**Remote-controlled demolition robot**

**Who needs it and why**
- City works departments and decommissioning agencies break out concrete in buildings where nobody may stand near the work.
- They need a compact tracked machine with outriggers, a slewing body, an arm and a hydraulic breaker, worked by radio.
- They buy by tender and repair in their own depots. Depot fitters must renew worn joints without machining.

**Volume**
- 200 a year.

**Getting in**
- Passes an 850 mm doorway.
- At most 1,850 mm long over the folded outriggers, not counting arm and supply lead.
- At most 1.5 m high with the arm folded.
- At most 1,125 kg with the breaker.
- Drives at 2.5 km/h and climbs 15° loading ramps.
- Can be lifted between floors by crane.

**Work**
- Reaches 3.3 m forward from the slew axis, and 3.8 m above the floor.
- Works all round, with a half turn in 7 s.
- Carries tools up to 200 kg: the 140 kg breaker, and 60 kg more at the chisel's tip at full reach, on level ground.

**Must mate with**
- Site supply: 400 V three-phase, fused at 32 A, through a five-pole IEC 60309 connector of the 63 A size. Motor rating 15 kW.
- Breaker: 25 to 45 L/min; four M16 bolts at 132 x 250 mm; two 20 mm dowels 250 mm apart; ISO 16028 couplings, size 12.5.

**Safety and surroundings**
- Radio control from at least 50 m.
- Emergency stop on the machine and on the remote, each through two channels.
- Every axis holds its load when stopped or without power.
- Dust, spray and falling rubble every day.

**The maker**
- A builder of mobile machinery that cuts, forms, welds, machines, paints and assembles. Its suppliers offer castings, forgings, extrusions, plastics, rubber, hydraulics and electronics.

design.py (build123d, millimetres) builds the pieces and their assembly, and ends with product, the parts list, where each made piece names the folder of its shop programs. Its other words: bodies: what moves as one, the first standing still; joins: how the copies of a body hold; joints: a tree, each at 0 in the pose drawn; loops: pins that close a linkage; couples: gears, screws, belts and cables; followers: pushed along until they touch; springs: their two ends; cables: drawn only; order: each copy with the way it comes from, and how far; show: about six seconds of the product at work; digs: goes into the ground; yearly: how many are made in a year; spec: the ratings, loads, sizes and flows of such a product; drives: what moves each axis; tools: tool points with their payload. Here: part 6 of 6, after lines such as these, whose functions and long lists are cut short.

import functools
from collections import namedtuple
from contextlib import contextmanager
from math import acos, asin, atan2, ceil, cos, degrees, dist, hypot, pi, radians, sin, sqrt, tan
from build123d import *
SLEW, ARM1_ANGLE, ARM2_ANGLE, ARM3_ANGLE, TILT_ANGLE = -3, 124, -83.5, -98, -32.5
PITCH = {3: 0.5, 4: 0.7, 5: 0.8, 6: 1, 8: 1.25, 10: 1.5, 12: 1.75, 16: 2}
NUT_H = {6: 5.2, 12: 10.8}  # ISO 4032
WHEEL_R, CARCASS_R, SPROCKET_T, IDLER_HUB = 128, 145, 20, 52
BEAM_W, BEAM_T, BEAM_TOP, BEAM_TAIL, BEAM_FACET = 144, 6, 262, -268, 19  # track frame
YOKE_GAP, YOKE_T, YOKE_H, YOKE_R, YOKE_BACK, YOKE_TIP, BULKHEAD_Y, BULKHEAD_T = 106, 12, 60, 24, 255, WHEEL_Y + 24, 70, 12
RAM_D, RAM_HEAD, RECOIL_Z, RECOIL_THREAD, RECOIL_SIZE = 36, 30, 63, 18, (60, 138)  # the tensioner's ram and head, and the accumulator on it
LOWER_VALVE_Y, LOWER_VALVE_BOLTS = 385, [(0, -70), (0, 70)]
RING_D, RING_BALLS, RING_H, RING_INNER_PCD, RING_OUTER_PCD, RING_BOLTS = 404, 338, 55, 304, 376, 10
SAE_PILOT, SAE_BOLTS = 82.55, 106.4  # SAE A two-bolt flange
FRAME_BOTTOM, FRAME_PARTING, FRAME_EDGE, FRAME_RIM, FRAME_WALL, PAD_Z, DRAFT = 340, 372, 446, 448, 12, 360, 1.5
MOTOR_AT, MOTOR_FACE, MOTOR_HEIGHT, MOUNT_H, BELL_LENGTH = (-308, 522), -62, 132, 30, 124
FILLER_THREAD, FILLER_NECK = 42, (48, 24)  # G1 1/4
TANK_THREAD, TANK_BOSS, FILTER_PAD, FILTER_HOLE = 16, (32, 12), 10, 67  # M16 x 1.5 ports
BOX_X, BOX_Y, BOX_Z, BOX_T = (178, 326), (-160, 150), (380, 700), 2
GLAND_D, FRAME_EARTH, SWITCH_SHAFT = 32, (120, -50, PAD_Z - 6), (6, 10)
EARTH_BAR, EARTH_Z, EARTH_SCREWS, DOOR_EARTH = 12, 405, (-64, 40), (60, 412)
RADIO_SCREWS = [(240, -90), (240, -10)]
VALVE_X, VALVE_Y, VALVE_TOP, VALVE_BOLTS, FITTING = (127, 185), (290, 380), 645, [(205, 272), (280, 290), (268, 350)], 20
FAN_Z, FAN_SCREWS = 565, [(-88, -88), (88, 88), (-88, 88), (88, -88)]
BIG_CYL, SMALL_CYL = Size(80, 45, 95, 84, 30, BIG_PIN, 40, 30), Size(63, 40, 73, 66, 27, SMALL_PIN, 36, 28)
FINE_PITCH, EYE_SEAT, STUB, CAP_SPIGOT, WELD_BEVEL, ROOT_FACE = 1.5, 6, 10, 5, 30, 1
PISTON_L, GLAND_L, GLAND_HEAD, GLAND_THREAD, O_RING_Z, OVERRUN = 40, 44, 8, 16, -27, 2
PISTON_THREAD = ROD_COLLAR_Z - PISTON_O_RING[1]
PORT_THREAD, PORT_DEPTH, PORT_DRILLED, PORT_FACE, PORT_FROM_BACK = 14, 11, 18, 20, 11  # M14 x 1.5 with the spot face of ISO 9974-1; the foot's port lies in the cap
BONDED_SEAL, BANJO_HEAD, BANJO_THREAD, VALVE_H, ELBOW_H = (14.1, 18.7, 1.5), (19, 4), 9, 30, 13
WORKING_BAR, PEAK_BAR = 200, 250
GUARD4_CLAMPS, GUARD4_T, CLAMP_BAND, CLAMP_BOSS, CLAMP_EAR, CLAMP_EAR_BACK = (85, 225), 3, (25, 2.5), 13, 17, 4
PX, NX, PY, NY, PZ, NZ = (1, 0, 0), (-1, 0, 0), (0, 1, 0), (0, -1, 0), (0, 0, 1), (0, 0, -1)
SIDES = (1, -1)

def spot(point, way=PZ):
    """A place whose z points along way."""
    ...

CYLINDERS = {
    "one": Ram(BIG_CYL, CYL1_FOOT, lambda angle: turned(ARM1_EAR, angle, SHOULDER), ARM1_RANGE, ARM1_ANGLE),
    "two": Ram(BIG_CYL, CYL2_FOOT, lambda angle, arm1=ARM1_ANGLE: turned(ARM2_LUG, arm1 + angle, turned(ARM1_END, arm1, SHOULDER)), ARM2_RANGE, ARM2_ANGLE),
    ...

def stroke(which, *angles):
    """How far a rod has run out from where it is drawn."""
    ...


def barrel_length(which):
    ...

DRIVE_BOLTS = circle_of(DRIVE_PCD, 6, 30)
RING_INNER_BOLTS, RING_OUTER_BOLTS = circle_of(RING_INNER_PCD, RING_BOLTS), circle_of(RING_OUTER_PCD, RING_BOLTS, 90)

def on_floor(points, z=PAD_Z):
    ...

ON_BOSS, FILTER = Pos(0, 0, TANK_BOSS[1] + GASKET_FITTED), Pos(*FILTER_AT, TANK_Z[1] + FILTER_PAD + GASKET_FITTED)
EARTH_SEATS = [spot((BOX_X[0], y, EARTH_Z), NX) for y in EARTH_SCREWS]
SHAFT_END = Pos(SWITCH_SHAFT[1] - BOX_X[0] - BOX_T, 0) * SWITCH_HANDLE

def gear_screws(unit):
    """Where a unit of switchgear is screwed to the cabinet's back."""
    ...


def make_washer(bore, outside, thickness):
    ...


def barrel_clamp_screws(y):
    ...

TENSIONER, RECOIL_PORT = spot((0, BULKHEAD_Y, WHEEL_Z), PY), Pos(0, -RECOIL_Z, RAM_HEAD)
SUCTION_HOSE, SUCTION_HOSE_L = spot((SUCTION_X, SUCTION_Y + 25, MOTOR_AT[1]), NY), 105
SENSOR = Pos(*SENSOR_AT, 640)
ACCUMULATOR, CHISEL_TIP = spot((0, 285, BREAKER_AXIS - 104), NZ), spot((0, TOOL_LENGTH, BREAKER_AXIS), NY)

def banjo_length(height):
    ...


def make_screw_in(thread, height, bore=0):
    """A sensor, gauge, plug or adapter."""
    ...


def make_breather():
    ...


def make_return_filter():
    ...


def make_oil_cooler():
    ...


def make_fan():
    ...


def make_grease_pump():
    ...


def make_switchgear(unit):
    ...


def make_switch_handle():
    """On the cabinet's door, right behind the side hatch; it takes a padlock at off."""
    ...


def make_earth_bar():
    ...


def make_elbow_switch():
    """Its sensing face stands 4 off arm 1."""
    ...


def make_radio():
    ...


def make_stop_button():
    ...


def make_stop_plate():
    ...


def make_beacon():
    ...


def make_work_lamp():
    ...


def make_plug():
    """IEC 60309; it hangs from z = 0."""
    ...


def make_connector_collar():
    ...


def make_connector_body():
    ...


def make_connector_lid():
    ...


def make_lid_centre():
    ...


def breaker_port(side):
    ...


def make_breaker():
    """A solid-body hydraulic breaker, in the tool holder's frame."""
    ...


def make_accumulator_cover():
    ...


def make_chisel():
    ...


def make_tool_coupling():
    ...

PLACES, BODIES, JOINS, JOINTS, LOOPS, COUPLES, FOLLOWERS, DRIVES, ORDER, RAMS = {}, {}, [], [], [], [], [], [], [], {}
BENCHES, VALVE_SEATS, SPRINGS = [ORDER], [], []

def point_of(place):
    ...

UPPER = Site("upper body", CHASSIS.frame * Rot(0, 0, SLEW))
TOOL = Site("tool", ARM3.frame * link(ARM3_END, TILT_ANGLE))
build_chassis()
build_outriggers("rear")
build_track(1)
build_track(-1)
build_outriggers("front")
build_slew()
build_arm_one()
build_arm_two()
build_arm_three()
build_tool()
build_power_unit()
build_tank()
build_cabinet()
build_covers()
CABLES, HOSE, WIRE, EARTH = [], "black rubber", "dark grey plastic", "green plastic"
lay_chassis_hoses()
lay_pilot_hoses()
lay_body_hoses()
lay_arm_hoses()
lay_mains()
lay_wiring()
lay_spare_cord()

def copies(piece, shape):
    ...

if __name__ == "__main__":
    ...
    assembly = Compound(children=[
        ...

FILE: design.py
        *copies("Drain plug", make_screw_in(TANK_THREAD, 8)),  # Drain plug
        *copies("Hose adapter", make_screw_in(TANK_THREAD, FITTING, 8)),  # Hose adapter
        *copies("Switch handle", make_switch_handle()),  # Switch handle
        *copies("Elbow switch", make_elbow_switch()),  # Elbow switch
        *copies("Earth bar", make_earth_bar()),  # Earth bar
        *copies("Breather", make_breather()),  # Breather
        *copies("Filler neck", make_washer(FILLER_THREAD, *FILLER_NECK)),  # Filler neck
        *copies("Return filter", make_return_filter()),  # Return filter
        *copies("Oil cooler", make_oil_cooler()),  # Oil cooler
        *copies("Fan", make_fan()),  # Fan
        *copies("Grease pump", make_grease_pump()),  # Grease pump
        *copies("Control fuses", make_switchgear("Control fuses")),  # Control fuses
        *copies("Main switch", make_switchgear("Main switch")),  # Main switch
        *copies("Circuit breaker", make_switchgear("Circuit breaker")),  # Circuit breaker
        *copies("Contactor", make_switchgear("Contactor")),  # Contactor
        *copies("Soft starter", make_switchgear("Soft starter")),  # Soft starter
        *copies("Power supply", make_switchgear("Power supply")),  # Power supply
        *copies("Safety relay", make_switchgear("Safety relay")),  # Safety relay
        *copies("Radio receiver", make_radio()),  # Radio receiver
        *copies("Stop button", make_stop_button()),  # Stop button
        *copies("Stop plate", make_stop_plate()),  # Stop plate
        *copies("Amber lamp", make_beacon()),  # Amber lamp
        *copies("Work lamp", make_work_lamp()),  # Work lamp
        *copies("Plug", make_plug()),  # Plug
        *copies("Connector collar", make_connector_collar()),  # Connector collar
        *copies("Connector body", make_connector_body()),  # Connector body
        *copies("Connector lid", make_connector_lid()),  # Connector lid
        *copies("Lid centre", make_lid_centre()),  # Lid centre
        *copies("Breaker", make_breaker()),  # Breaker
        *copies("Accumulator cover", make_accumulator_cover()),  # Accumulator cover
        *copies("Chisel", make_chisel()),  # Chisel
        *copies("Tool coupling", make_tool_coupling()),  # Tool coupling
    ])


# ================================================================ Product

S355, S235, DC01, C45, CRMO, BRONZE = "structural steel S355", "mild steel S235", "steel DC01", "steel C45", "alloy steel 42CrMo4", "phosphor bronze"
ORANGE, GREY, BLACK, LIGHT = "#c8502a paint", "#3c3d40 paint", "black paint", "light grey paint"
STEEL, ZINC, RUBBER, PLASTIC = "steel", "zinc steel", "black rubber", "black plastic"
TRAVEL_DRIVE = "hydraulic travel motor with planetary gearbox 30:1, spring brake released by its counterbalance valve, and case drain"
SLEW_RING = "slewing ring ball bearing 404, four-point, sealed, centring diameters, hardened internal gear module 4 x 67"
SLEW_MOTOR = ("hydraulic slew drive: orbit motor 40 cm3 with crossover relief, shuttle-released spring brake 150 N m and case drain, "
              "planetary gearbox 5:1, case-hardened pinion shaft module 4 x 17 in taper roller bearings, 25 kN radial")
SWIVEL = "three-way oil swivel (feed, return, leak oil) with four-way slip ring"
CONNECTOR = "plug and connector IEC 60309 400 V 63 A, 5 poles, IP67"
BREAKER = "hydraulic breaker 140 kg, 25 to 45 L/min, with 50 mm chisel"


def made(folder, material, finish, **more):
    return {"folder": folder, "material": material, "finish": finish, **more}


def bought(name, finish=None, grams=None, **more):
    return {"bought": name, **({"finish": finish, "grams": grams} if finish else {}), **more}


def threads(male, d, places, depth, pitch=None):
    return [{"male": male, "d": d, "pitch": pitch or PITCH[d], "from": point_of(place), "to": point_of(place * Pos(0, 0, -depth))} for place in places]


def fine(male, d, start, length):
    return threads(male, d, [Pos(0, 0, start)], -length, FINE_PITCH)


def pose(slew, arm1, arm2, arm3, tilt):
    """What the drives do to bring the axes to these angles."""
    return {"slew": slew - SLEW, "cylinder 1 stroke": stroke("one", arm1), "cylinder 2 stroke": stroke("two", arm2, arm1), "cylinder 3 stroke": stroke("three", arm3), "cylinder 4 stroke": stroke("four", tilt)}


product = {
    "name": "Remote-controlled demolition robot",
    "yearly": 200,
    "pieces": {
        "Chassis tub": made("chassis_tub", S355, GREY),
        "Deck": made("deck", S355, GREY),
        "Ring seat": made("ring_seat", S355, GREY),
        "Deck gusset": made("deck_gusset", S355, GREY),
        "End plate": made("end_plate", S355, GREY),
        "Cross beam": made("cross_beam", S355, GREY),
        "Track frame": made("track_frame", S355, GREY),
        "Bulkhead": made("bulkhead", S355, GREY),
        "Drive plate": made("drive_plate", S355, GREY),
        "Upper drive rib": made("upper_drive_rib", S355, GREY),
        "Lower drive rib": made("lower_drive_rib", S355, GREY),
        "Yoke": made("yoke", S355, GREY),
        "Leg": made("leg", S355, GREY),
        "Leg belly": made("leg_belly", S355, GREY),
        "Leg cap": made("leg_cap", S355, GREY),
        "Foot": made("foot", S355, GREY),
        "Guard rib": made("guard_rib", S355, GREY),
        "Guard hinge": made("guard_hinge", S355, GREY),
        "Guard spring": made("guard_spring", "spring steel", "blackened steel"),
        "Hatch": made("hatch", S235, GREY),
        "Belly plate": made("belly_plate", S355, GREY),
        "Track cover": made("track_cover", S235, GREY),
        "Leg guard": made("leg_guard", S235, GREY),
        "Sprocket": made("sprocket", "wear steel 450 HB", BLACK),
        "Idler": made("idler", S355, BLACK),
        "Idler hub": made("idler_hub", S355, BLACK),
        "Idler slide": made("idler_slide", S355, BLACK),
        "Roller": made("roller", C45, BLACK),
        "Idler axle": made("idler_axle", CRMO, STEEL),
        "Roller axle": made("roller_axle", CRMO, STEEL),
        "Rear bracket": made("rear_bracket", "cast steel", GREY),
        "Front bracket": made("front_bracket", "cast steel", GREY),
        "Hinge plate": made("hinge_plate", S355, GREY),
        "Pin 40x180": made("pin_40x180", CRMO, STEEL),
        "Pin 40x148": made("pin_40x148", CRMO, STEEL),
        "Pin 40x208": made("pin_40x208", CRMO, STEEL),
        "Pin 35x208": made("pin_35x208", CRMO, STEEL),
        "Pin 35x132": made("pin_35x132", CRMO, STEEL),
        "Pin 35x160": made("pin_35x160", CRMO, STEEL),
        "Leg rod pin": made("leg_rod_pin", CRMO, STEEL),
        "Guard pin": made("guard_pin", CRMO, STEEL),
        "Flush pin": made("flush_pin", CRMO, STEEL),
        "Taper sleeve 40": made("taper_sleeve_40", CRMO, STEEL),
        "Taper sleeve 35": made("taper_sleeve_35", CRMO, STEEL),
        "Pin cap 40": made("pin_cap_40", "wear steel 450 HB", BLACK),
        "Pin cap 35": made("pin_cap_35", "wear steel 450 HB", BLACK),
        "Bush 40": made("bush_40", BRONZE, "bronze"),
        "Bush 35": made("bush_35", BRONZE, "bronze"),
        "Bush 25": made("bush_25", BRONZE, "bronze"),
        "Idler bush": made("idler_bush", BRONZE, "bronze"),
        "Link bush": made("link_bush", BRONZE, "bronze"),
        "Leg bush": made("leg_bush", CRMO, STEEL),
        "Hub 40x136": made("hub_40x136", S355, ORANGE),
        "Hub 40x168": made("hub_40x168", S355, ORANGE),
        "Hub 40x120": made("hub_40x120", S355, ORANGE),
        "Hub 35x120": made("hub_35x120", S355, ORANGE),
        "Fork boss": made("fork_boss", S355, ORANGE),
        "Arm one boss": made("arm_one_boss", S355, ORANGE),
        "Lug boss": made("lug_boss", S355, ORANGE),
        "Anchor boss": made("anchor_boss", S355, ORANGE),
        "Ear boss": made("ear_boss", S355, ORANGE),
        "Holder boss": made("holder_boss", S355, GREY),
        "Leg boss": made("leg_boss", S355, GREY),
        "Toe boss": made("toe_boss", S355, GREY),
        "Barrel one": made("barrel_one", S355, BLACK, threads=fine(False, BIG_CYL.gland_thread, barrel_length("one"), -GLAND_THREAD)),
        "Piston rod one": made("piston_rod_one", S355, "chrome", threads=fine(True, BIG_CYL.piston_thread, 2, PISTON_THREAD - 2)),
        "Barrel two": made("barrel_two", S355, BLACK, threads=fine(False, BIG_CYL.gland_thread, barrel_length("two"), -GLAND_THREAD)),
        "Piston rod two": made("piston_rod_two", S355, "chrome", threads=fine(True, BIG_CYL.piston_thread, 2, PISTON_THREAD - 2)),
        "Barrel three": made("barrel_three", S355, BLACK, threads=fine(False, SMALL_CYL.gland_thread, barrel_length("three"), -GLAND_THREAD)),
        "Piston rod three": made("piston_rod_three", S355, "chrome", threads=fine(True, SMALL_CYL.piston_thread, 2, PISTON_THREAD - 2)),
        "Barrel four": made("barrel_four", S355, BLACK, threads=fine(False, SMALL_CYL.gland_thread, barrel_length("four"), -GLAND_THREAD)),
        "Piston rod four": made("piston_rod_four", S355, "chrome", threads=fine(True, SMALL_CYL.piston_thread, 2, PISTON_THREAD - 2)),
        "Barrel leg": made("barrel_leg", S355, BLACK, threads=fine(False, SMALL_CYL.gland_thread, barrel_length("leg"), -GLAND_THREAD)),
        "Piston rod leg": made("piston_rod_leg", S355, "chrome", threads=fine(True, SMALL_CYL.piston_thread, 2, PISTON_THREAD - 2)),
        "Cylinder cap 80": made("cylinder_cap_80", S355, BLACK),
        "Gland 80": made("gland_80", "cast iron", "blackened steel", threads=fine(True, BIG_CYL.gland_thread, -GLAND_THREAD, GLAND_THREAD - 3)),
        "Piston 80": made("piston_80", "ductile iron", STEEL, threads=fine(False, BIG_CYL.piston_thread, 0, PISTON_THREAD)),
        "Cylinder cap 63": made("cylinder_cap_63", S355, BLACK),
        "Gland 63": made("gland_63", "cast iron", "blackened steel", threads=fine(True, SMALL_CYL.gland_thread, -GLAND_THREAD, GLAND_THREAD - 3)),
        "Piston 63": made("piston_63", "ductile iron", STEEL, threads=fine(False, SMALL_CYL.piston_thread, 0, PISTON_THREAD)),
        "Eye 40x136": made("eye_40x136", S355, GREY),
        "Eye 40x104": made("eye_40x104", S355, GREY),
        "Eye 35x68": made("eye_35x68", S355, GREY),
        "Leg rod eye": made("leg_rod_eye", S355, GREY),
        "Guard block": made("guard_block", S355, GREY),
        "Rod guard": made("rod_guard", S235, GREY),
        "Tilt guard": made("tilt_guard", S235, GREY),
        "Arm one side": made("arm_one_side", S355, ORANGE),
        "Arm two": made("arm_two", S355, ORANGE),
        "Arm two floor": made("arm_two_floor", S355, ORANGE),
        "Arm three side": made("arm_three_side", S355, ORANGE),
        "Rocker": made("rocker", S355, ORANGE),
        "Push link": made("push_link", S355, ORANGE),
        "Arm one web": made("arm_one_web", S355, ORANGE),
        "Arm three web": made("arm_three_web", S355, ORANGE),
        "Arm two gable": made("arm_two_gable", S355, ORANGE),
        "Arm two front gable": made("arm_two_front_gable", S355, ORANGE),
        "Cross plate": made("cross_plate", S355, BLACK),
        "Rod lug": made("rod_lug", S355, ORANGE),
        "Anchor lug": made("anchor_lug", S355, ORANGE),
        "Elbow stop": made("elbow_stop", S355, ORANGE),
        "Stop rib": made("stop_rib", S355, ORANGE),
        "Holder cheek": made("holder_cheek", S355, GREY),
        "Holder bridge": made("holder_bridge", S355, GREY),
        "Adapter plate": made("adapter_plate", S355, GREY),
        "Hose wing right": made("hose_wing_right", S235, GREY),
        "Hood right": made("hood_right", "ASA", "#c8502a plastic"),
        "Side panel right": made("side_panel_right", DC01, ORANGE),
        "Front cover right": made("front_cover_right", DC01, ORANGE),
        "Hose wing left": made("hose_wing_left", S235, GREY),
        "Hood left": made("hood_left", "ASA", "#c8502a plastic"),
        "Side panel left": made("side_panel_left", DC01, ORANGE),
        "Front cover left": made("front_cover_left", DC01, ORANGE),
        "Hood band": made("hood_band", "ASA", "#3c3d40 plastic"),
        "Main frame": made("main_frame", "cast steel", GREY),
        "Rear cover": made("rear_cover", "ductile iron", GREY),
        "Hood hoop": made("hood_hoop", S235, BLACK),
        "Nut plate": made("nut_plate", S235, BLACK),
        "Hood stay": made("hood_stay", S235, BLACK),
        "Cable holder": made("cable_holder", S235, BLACK),
        "Holder flange": made("holder_flange", S235, BLACK),
        "Clamp lug": made("clamp_lug", S235, BLACK),
        "Swivel stop": made("swivel_stop", S235, BLACK),
        "Tank shell": made("tank_shell", S235, BLACK),
        "Tank top": made("tank_top", S235, BLACK),
        "Cleaning cover": made("cleaning_cover", S235, BLACK),
        "Tank foot": made("tank_foot", S235, BLACK),
        "Suction pipe": made("suction_pipe", S235, BLACK),
        "Tank boss": made("tank_boss", S235, BLACK, threads=fine(False, TANK_THREAD, 0, TANK_BOSS[1])),
        "Filter pad": made("filter_pad", S235, BLACK),
        "Tank rear": made("tank_rear", S235, BLACK),
        "Tank front": made("tank_front", S235, BLACK),
        "Tank baffle": made("tank_baffle", S235, BLACK),
        "Cabinet": made("cabinet", DC01, LIGHT),
        "Cabinet floor": made("cabinet_floor", DC01, LIGHT),
        "Cabinet roof": made("cabinet_roof", DC01, LIGHT),
        "Cabinet lip": made("cabinet_lip", DC01, LIGHT),
        "Cabinet door": made("cabinet_door", DC01, LIGHT),
        "Door gasket": made("door_gasket", "foam", RUBBER),
        "Controller board": made("controller_board", "FR4", "green plastic"),
        "Bolt M8x20": bought("ISO4017 M8x20"),
        "Bolt M8x25": bought("ISO4017 M8x25"),
        "Bolt M10x20": bought("ISO4017 M10x20"),
        "Bolt M10x25": bought("ISO4017 M10x25"),
        "Bolt M12x25": bought("ISO4017 M12x25"),
        "Bolt M12x45": bought("ISO4017 M12x45"),
        "Bolt M16x45": bought("ISO4017 M16x45"),
        "Bolt M16x70": bought("ISO4017 M16x70"),
        "Cap screw M6x40": bought("ISO4762 M6x40"),
        "Cap screw M8x65": bought("ISO4762 M8x65"),
        "Cap screw M10x30": bought("ISO4762 M10x30"),
        "Cap screw M12x35": bought("ISO4762 M12x35"),
        "Cap screw M12x60": bought("ISO4762 M12x60"),
        "Button screw M3x6": bought("ISO7380 M3x6"),
        "Button screw M4x10": bought("ISO7380 M4x10"),
        "Button screw M5x10": bought("ISO7380 M5x10"),
        "Button screw M6x10": bought("ISO7380 M6x10"),
        "Button screw M6x16": bought("ISO7380 M6x16"),
        "Button screw M6x25": bought("ISO7380 M6x25"),
        "Button screw M8x12": bought("ISO7380 M8x12"),
        "Button screw M8x16": bought("ISO7380 M8x16"),
        "Lock nut M8": bought("ISO7040 M8"),
        "Lock nut M10": bought("ISO7040 M10"),
        "Lock nut M16": bought("full-height lock nut ISO 7040 M16, class 10", ZINC, 38, threads=threads(False, 16, [Location()], -16)),
        "Nut M6": bought("ISO4032 M6"),
        "Nut M12": bought("ISO4032 M12"),
        "Washer M8": bought("ISO7089 M8"),
        "Washer M16": bought("ISO7089 M16"),
        "Toothed washer": bought("serrated washer DIN 6798 A 6.4", ZINC, 0.4),
        "Rubber washer": bought("rubber washer 8.4 x 16 x 2, EPDM", RUBBER, 0.4, material="rubber EPDM"),
        "Lamp gasket": bought("rubber washer 22.5 x 34 x 2, EPDM", RUBBER, 1.2, material="rubber EPDM"),
        "Lead grommet": bought("tube-end grommet 28 x 20, EPDM", RUBBER, 9, material="rubber EPDM"),
        "Lead clamp": bought("ribbed clamp half DIN 3015-1 group 3, polyamide", PLASTIC, 15),
        "Clinch nut": bought("CLINCH M4"),
        "Dowel": bought("ISO2338 20x40"),
        "Guard peg": bought("ISO2338 8x20"),
        "Sealing washer": bought("sealing washer 16.5 x 24 x 2, NBR", RUBBER, 0.6, material="rubber NBR"),
        "Filter gasket": bought("flange gasket of the return filter, NBR", RUBBER, 10, material="rubber NBR"),
        "Cover gasket": bought("flange gasket 110 x 150 x 2, six holes, NBR", RUBBER, 20, material="rubber NBR"),
        "Suction hose": bought("suction hose SAE 100 R4, 32 mm bore, NBR", RUBBER, 90, material="rubber NBR"),
        "Hose clip": bought("worm-drive hose clip DIN 3017 32-50, band 12 x 0.8", ZINC, 25, material="spring steel", flexible=True),
        "Set screw M6x16": bought("ISO4026 M6x16"),
        "Set screw M6x8": bought("ISO4026 M6x8"),
        "Set screw M8x25": bought("ISO4026 M8x25"),
        "Thumb screw": bought("knurled thumb screw DIN 653 M8x16", ORANGE, 38, threads=threads(True, 8, [Location()], 16)),
        "Hood hinge": bought("butt hinge 60 x 50, die-cast zinc, four holes for M6", BLACK, 80),
        "Standoff": bought("STANDOFF M3x8"),
        "Stud M6": bought("STUD M6x16"),
        "Panel nut M12": bought("lock nut M12 x 1", ZINC, 7, threads=threads(False, 12, [Location()], -6, 1)),
        "Panel nut M22": bought("lock nut M22 x 1.5", ZINC, 12, threads=fine(False, 22, 0, 6)),
        "Panel nut M32": bought("lock nut M32 x 1.5", ZINC, 20, threads=fine(False, 32, 0, 6)),
        "Circlip 35": bought("circlip DIN 471 35", "blackened steel", 5, material="spring steel", flexible=True),
        "Circlip 16": bought("circlip DIN 471 16", "blackened steel", 1, material="spring steel", flexible=True),
        "Shim 35": bought("shim washer DIN 988 35 x 45 x 2", "blackened steel", 10, material=DC01),
        "Shim 16": bought("shim washer DIN 988 16 x 22 x 2", "blackened steel", 3, material=DC01),
        "Grease nipple": bought("grease nipple DIN 71412 A M6", ZINC, 3, threads=threads(True, 6, [Location()], 6)),
        "Dust seal 40": bought("lip seal 40 x 47 x 4, NBR", RUBBER, 5, material="rubber NBR"),
        "Dust seal 35": bought("lip seal 35 x 42 x 4, NBR", RUBBER, 4, material="rubber NBR"),
        "Dust seal 25": bought("lip seal 25 x 32 x 4, NBR", RUBBER, 3, material="rubber NBR"),
        "O-ring 45x3": bought("ORING 45x3"),
        "O-ring 75x3": bought("ORING 75x3"),
        "Back-up ring 80": bought("back-up ring 75 x 80 x 1.4, uncut, polyester elastomer 55 Shore D", "white plastic", 1, material="TPE"),
        "O-ring 27.5x3": bought("ORING 27.5x3"),
        "Piston seal 80": bought("piston seal with guide rings 80 x 66 x 16, NBR", RUBBER, 25, material="rubber NBR"),
        "Rod seal 45": bought("rod seal 45 x 55 x 8, NBR", RUBBER, 6, material="rubber NBR"),
        "Wiper 45": bought("wiper seal 45 x 53 x 5/8, NBR", RUBBER, 3, material="rubber NBR"),
        "O-ring 58x3": bought("ORING 58x3"),
        "Back-up ring 63": bought("back-up ring 58 x 63 x 1.4, uncut, polyester elastomer 55 Shore D", "white plastic", 1, material="TPE"),
        "O-ring 24.5x3": bought("ORING 24.5x3"),
        "Piston seal 63": bought("piston seal with guide rings 63 x 49 x 16, NBR", RUBBER, 25, material="rubber NBR"),
        "Rod seal 40": bought("rod seal 40 x 50 x 8, NBR", RUBBER, 6, material="rubber NBR"),
        "Wiper 40": bought("wiper seal 40 x 48 x 5/8, NBR", RUBBER, 3, material="rubber NBR"),
        "Motor mount": bought("vibration mount 34 x 30 with M10 studs", RUBBER, 90, threads=threads(True, 10, [Location()], 15) + threads(True, 10, [Pos(0, 0, MOUNT_H + 30)], 30)),
        "Cabinet mount": bought("vibration mount 27 x 20 with M8 studs", RUBBER, 45, threads=threads(True, 8, [Location()], 12) + threads(True, 8, [Pos(0, 0, BOX_Z[0] - PAD_Z + 24)], 24)),
        "Cable gland": bought("cable gland M32 x 1.5, IP68, with a sealing insert to suit its leads", PLASTIC, 35, threads=fine(True, GLAND_D, 0, -10)),
        "Hose clamp": bought("four-way hose clamp, polyamide", PLASTIC, 170),
        "Barrel clamp": bought("pipe clamp 73, band 25 x 2.5: half with M8 boss and two M6 weld nuts", ZINC, 90, material=DC01,
                               threads=threads(False, 8, [spot((0, -SMALL_CYL.tube / 2 - CLAMP_BOSS, 0), NY)], CLAMP_BOSS - CLAMP_BAND[1])
                               + threads(False, 6, barrel_clamp_screws(CLAMP_BAND[1] - CLAMP_EAR_BACK), CLAMP_BAND[1] + NUT_H[6])),
        "Barrel strap": bought("pipe clamp 73, band 25 x 2.5: plain half", ZINC, 70, material=DC01),
        "Port boss": bought("weld-on cylinder port M14 x 1.5", BLACK, 18, material=S355, threads=fine(False, PORT_THREAD, 0, PORT_DEPTH)),
        "Port elbow": bought("banjo elbow M14 to G1/4 with pilot tapping, 350 bar", ZINC, 60, material=S355),
        "Holding valve": bought("load-holding valve G3/8 350 bar, external pilot 4.5:1, in a banjo body M14 with pilot tapping", ZINC, 350, material=S355),
        "Lock valve": bought("pilot-operated check valve G1/4 350 bar, 4:1, in a banjo body M14", ZINC, 150, material=S355),
        "Banjo bolt M14x42": bought("hollow banjo bolt M14 x 1.5 x 42, socket head, 350 bar", ZINC, 42, threads=fine(True, PORT_THREAD, -banjo_length(VALVE_H), BANJO_THREAD + 3)),
        "Banjo bolt M14x25": bought("hollow banjo bolt M14 x 1.5 x 25, socket head, 350 bar", ZINC, 26, threads=fine(True, PORT_THREAD, -banjo_length(ELBOW_H), BANJO_THREAD + 3)),
        "Bonded seal": bought("bonded seal washer M14, 14 x 18.7 x 1.5, steel with NBR lip", ZINC, 1),
        "Rubber track": bought("rubber track belt 180 x 72 x 35, steel-corded", RUBBER, 31000, material="rubber NR"),
        "Travel motor": bought(TRAVEL_DRIVE, BLACK, 11000, threads=threads(False, 10, on_floor(DRIVE_BOLTS, 14), 14)),
        "Travel hub": bought(TRAVEL_DRIVE, BLACK, 7000, threads=threads(False, 10, on_floor(DRIVE_BOLTS, (BEAM_W - SPROCKET_T) / 2), 14)),
        "Recoil accumulator": bought("hydraulic piston accumulator 0.16 L 250 bar, M18 x 1.5, charged to 125 bar", BLACK, 1400, threads=fine(True, RECOIL_THREAD, 0, -12)),
        "Tensioner": bought("hydraulic track tensioner, 36 mm ram, 250 bar, with 40 bar reducing valve, check valve, bleed screw and accumulator port", BLACK, 2400,
                            threads=threads(False, 12, [spot((0, 0, 0), NZ), Pos(0, 0, YOKE_BACK - BULKHEAD_Y)], 18) + threads(False, RECOIL_THREAD, [RECOIL_PORT], 14, FINE_PITCH)),
        "Lower valves": bought("valve block for tracks, tensioners and outriggers with check valves, 24 V CAN, 250 bar", "aluminium", 8000, threads=threads(False, 10, [spot((*p, 0), NZ) for p in LOWER_VALVE_BOLTS], 18)),
        "Slew ring inner": bought(SLEW_RING, "blackened steel", 11500),
        "Slew ring outer": bought(SLEW_RING, "blackened steel", 13500, threads=threads(False, 12, on_floor(RING_OUTER_BOLTS, RING_H), 26)),
        "Swivel housing": bought(SWIVEL, BLACK, 4000),
        "Swivel rotor": bought(SWIVEL, STEEL, 4500),
        "Slew motor": bought(SLEW_MOTOR, BLACK, 15000),
        "Slew motor shaft": bought(SLEW_MOTOR, STEEL, 3200),
        "Electric motor": bought("induction motor IEC 132 B35, 400 V 15 kW, 2900 rpm, short shaft 38 x 64, with thermistors", GREY, 72000),
        "Coupling": bought("jaw coupling 38/19 with elastomer spider, keyed", STEEL, 1500),
        "Bell housing": bought("bell housing IEC 132 to SAE A", "aluminium", 3000, threads=threads(False, 10, [Pos(s * SAE_BOLTS / 2, 0, BELL_LENGTH) for s in SIDES], 18)),
        "Pump": bought("load-sensing axial piston pump 18 cm3, 52 L/min, 250 bar", BLACK, 12000),
        "Valve bank": bought("proportional valve bank, 7 sections with relief valve, 24 V CAN, 250 bar", "blackened steel", 19000, threads=threads(False, 12, [SENSOR], 12)),
        "Pressure sensor": bought("pressure sensor 400 bar, 24 V", STEEL, 70, threads=threads(True, 12, [Location()], 10)),
        "Temperature sensor": bought("oil temperature sensor, NTC, M16 x 1.5", "brass", 80, threads=fine(True, TANK_THREAD, 0, 2 - TANK_THREAD)),
        "Level gauge": bought("oil sight gauge M16 x 1.5", "aluminium", 25, threads=fine(True, TANK_THREAD, 0, 2 - TANK_THREAD)),
        "Drain plug": bought("magnetic drain plug M16 x 1.5", ZINC, 45, threads=fine(True, TANK_THREAD, 0, 2 - TANK_THREAD)),
        "Hose adapter": bought("straight hose adapter M16 x 1.5", ZINC, 55, threads=fine(True, TANK_THREAD, 0, 2 - TANK_THREAD)),
        "Switch handle": bought("padlockable door handle with shaft seal for the main switch", "red plastic", 35),
        "Elbow switch": bought("inductive proximity switch M12 x 1, 6 mm, 24 V PNP, side lead", STEEL, 40, threads=threads(True, 12, [Location()], 24, 1)),
        "Earth bar": bought("earth bar 12 x 12, six terminals to 16 mm2", "brass", 130, threads=threads(False, 6, [seat * Pos(0, 0, -BOX_T) for seat in EARTH_SEATS], EARTH_BAR)),
        "Breather": bought("filler breather cap G1 1/4, 10 micron, with seal", PLASTIC, 90, threads=threads(True, FILLER_THREAD, [Location()], 16, 2.309)),
        "Filler neck": bought("weld-on half socket DIN 2986 G1 1/4", BLACK, 110, material=S235, threads=threads(False, FILLER_THREAD, [Location()], -FILLER_NECK[1], 2.309)),
        "Return filter": bought("tank-top return filter 60 L/min, 10 micron", "aluminium", 1000),
        "Oil cooler": bought("oil cooler 5 kW, aluminium", "aluminium", 4500, threads=threads(False, 6, [spot((x, 20, FAN_Z + z), PY) for x, z in FAN_SCREWS], 14)),
        "Fan": bought("axial fan 190 mm, 24 V 80 W", PLASTIC, 1200),
        "Grease pump": bought("breaker grease pump 24 V 30 W with cartridge", PLASTIC, 2500),
        "Control fuses": bought("fuse holder 2-pole 400 V with 10 x 38 fuses, 4 A", "light grey plastic", 140, threads=threads(False, 5, [spot((0, *p), NX) for p in gear_screws("Control fuses")], 10)),
        "Main switch": bought("panel-mounted main switch 3-pole 400 V 63 A", "light grey plastic", 350, threads=threads(False, 5, [spot((0, *p), NX) for p in gear_screws("Main switch")], 10) + threads(False, 3, [SHAFT_END], 6)),
        "Circuit breaker": bought("motor circuit breaker 3-pole 400 V 32 A", "light grey plastic", 400, threads=threads(False, 5, [spot((0, *p), NX) for p in gear_screws("Circuit breaker")], 10)),
        "Contactor": bought("contactor 400 V 15 kW with mirror contact, coil 24 V", "light grey plastic", 550, threads=threads(False, 5, [spot((0, *p), NX) for p in gear_screws("Contactor")], 10)),
        "Soft starter": bought("soft starter 400 V 15 kW with phase correction and thermistor input", "light grey plastic", 900, threads=threads(False, 5, [spot((0, *p), NX) for p in gear_screws("Soft starter")], 10)),

        "Power supply": bought("power supply 400 V to 24 V 20 A", "light grey plastic", 1100, threads=threads(False, 5, [spot((0, *p), NX) for p in gear_screws("Power supply")], 10)),
        "Safety relay": bought("safety relay 24 V, two channels with cross-fault and feedback monitoring, 3 NO 8 A, PL e", "yellow plastic", 220,
                               threads=threads(False, 5, [spot((0, *p), NX) for p in gear_screws("Safety relay")], 10)),
        "Radio receiver": bought("radio remote receiver, 24 V CAN, 100 m, with two monitored stop relays", PLASTIC, 300, threads=threads(False, 5, [spot((*p, 0), NZ) for p in RADIO_SCREWS], 10)),
        "Stop button": bought("emergency stop button 22 mm, 2 NC, 24 V", "red plastic", 60, threads=fine(True, 22, 0, -18)),
        "Stop plate": bought("yellow backing plate, 22 mm", "yellow plastic", 4),
        "Amber lamp": bought("LED signal lamp 24 V 2 W, amber", "#ff9a1e plastic", 45, threads=fine(True, 22, 0, -14)),
        "Work lamp": bought("LED work lamp 24 V 15 W", "aluminium", 250, threads=fine(True, 22, 0, -12)),
        "Plug": bought(CONNECTOR, "grey plastic", 550),
        "Connector collar": bought(CONNECTOR, "#a81e2c plastic", 250),
        "Connector body": bought(CONNECTOR, "grey plastic", 400),
        "Connector lid": bought(CONNECTOR, "grey plastic", 70),
        "Lid centre": bought(CONNECTOR, "#a81e2c plastic", 20),
        "Breaker": bought(BREAKER, "#e0b92e paint", 131500, threads=threads(False, 21, map(breaker_port, SIDES), 16, 1.814)),
        "Accumulator cover": bought(BREAKER, STEEL, 2500),
        "Chisel": bought(BREAKER, "blackened steel", 6000),
        "Tool coupling": bought("flat-face coupling ISO 16028 12.5, G1/2", ZINC, 320, threads=threads(True, 21, [Location()], 14, 1.814)),
    },
    "bodies": BODIES,
    "joins": JOINS,
    "joints": JOINTS,
    "loops": LOOPS,
    "couples": COUPLES,
    "followers": FOLLOWERS,
    "springs": SPRINGS,
    "drives": DRIVES,
    "tools": [{"on": "Chisel-1", "at": point_of(TOOL.frame * CHISEL_TIP), "payload_kg": 60}],  # the heaviest tool, 200 kg, less the 140 kg breaker that is drawn
    "digs": ["Chisel-1"],
    # Rails
    #   400 V, three phases and earth, 32 A: plug, supply lead 4 x 6 mm2, main switch, circuit breaker, contactor, soft starter, motor lead 4 x 6 mm2, motor (15 kW, 28 A).
    #     Supply, motor, soft starter, power supply, its 0 V and the door each have their own terminal on the earth bar; a strap bridges the rubber mounts to the main frame's stud.
    #     A pair in the motor lead takes the thermistors to the soft starter.
    #   24 V, 20 A: power supply behind the circuit breaker and two 4 A fuses, to the controller board's supply plug; 5 V, 0.1 A from the board's regulator for its logic.
    #   Oil, up to 52 L/min and 200 bar (250 bar peak): tank, suction pipe and hose, pump, valve bank, cooler, filter, tank; the leak oil of pump, slew motor and travel motors (through the swivel) has its own lines.
    #     Above 150 bar the controller takes the flow back, to keep the motor at 15 kW.
    # Each lead from the board has a plug that fits no other circuit (BOARD_PLUGS), holds both poles, and is fused on the board where it carries 24 V
    #   valve bank (24 V 4 A and CAN): slew motor and its brake, cylinders 1 to 4, breaker
    #   lower valves (24 V 3 A and CAN, through the swivel's slip ring): travel motors and their brakes, tensioners, outriggers
    #   switched outputs: contactor coil 0.3 A, soft starter 0.05 A, fan 3.3 A, grease pump 1.3 A, work lamps 0.6 A each, amber lamp 0.1 A
    #   inputs: radio (CAN), oil pressure, oil temperature, elbow switch
    #   safety relay: each of its two channels runs through one contact of the stop button and one stop relay of the radio, wired straight to its terminals, and it watches
    #     the contactor's mirror contact. Its three contacts cut contactor and soft starter, valve bank, and lower valves; holding valves and spring brakes then hold each axis
    "cables": CABLES,
    "order": ORDER,
    "show": [
        {"move": pose(-15, 100, -45, -50, -20), "seconds": 1.4},
        {"move": pose(-22, 75, -40, -35, 0), "seconds": 1},
        {"move": pose(-8, 80, -60, -65, -45), "seconds": 1.1},
        {"move": pose(SLEW, ARM1_ANGLE, ARM2_ANGLE, ARM3_ANGLE, TILT_ANGLE), "seconds": 1.3},
        {"move": {"right track": 360, "left track": 360, "rear left cylinder stroke": stroke("leg", 25)}, "seconds": 1.2},
    ],
    "spec": {"grams": 985000 + 140000, "volts": 400, "watts": 15000,
             "loads": [{"in": f"Barrel {which}-1", "bar": PEAK_BAR} for which in CYLINDERS],
             # From the filter's outlet through the tank to the pump; the rest of the circuit lies in hoses and bought valves
             "flows": [{"of": "oil", "bar": 0.1, "in": point_of(UPPER.frame * FILTER * Pos(0, 0, -150)), "out": point_of(UPPER.frame * SUCTION_HOSE * Pos(0, 0, SUCTION_HOSE_L - 10)), "bore": 25}]},
}
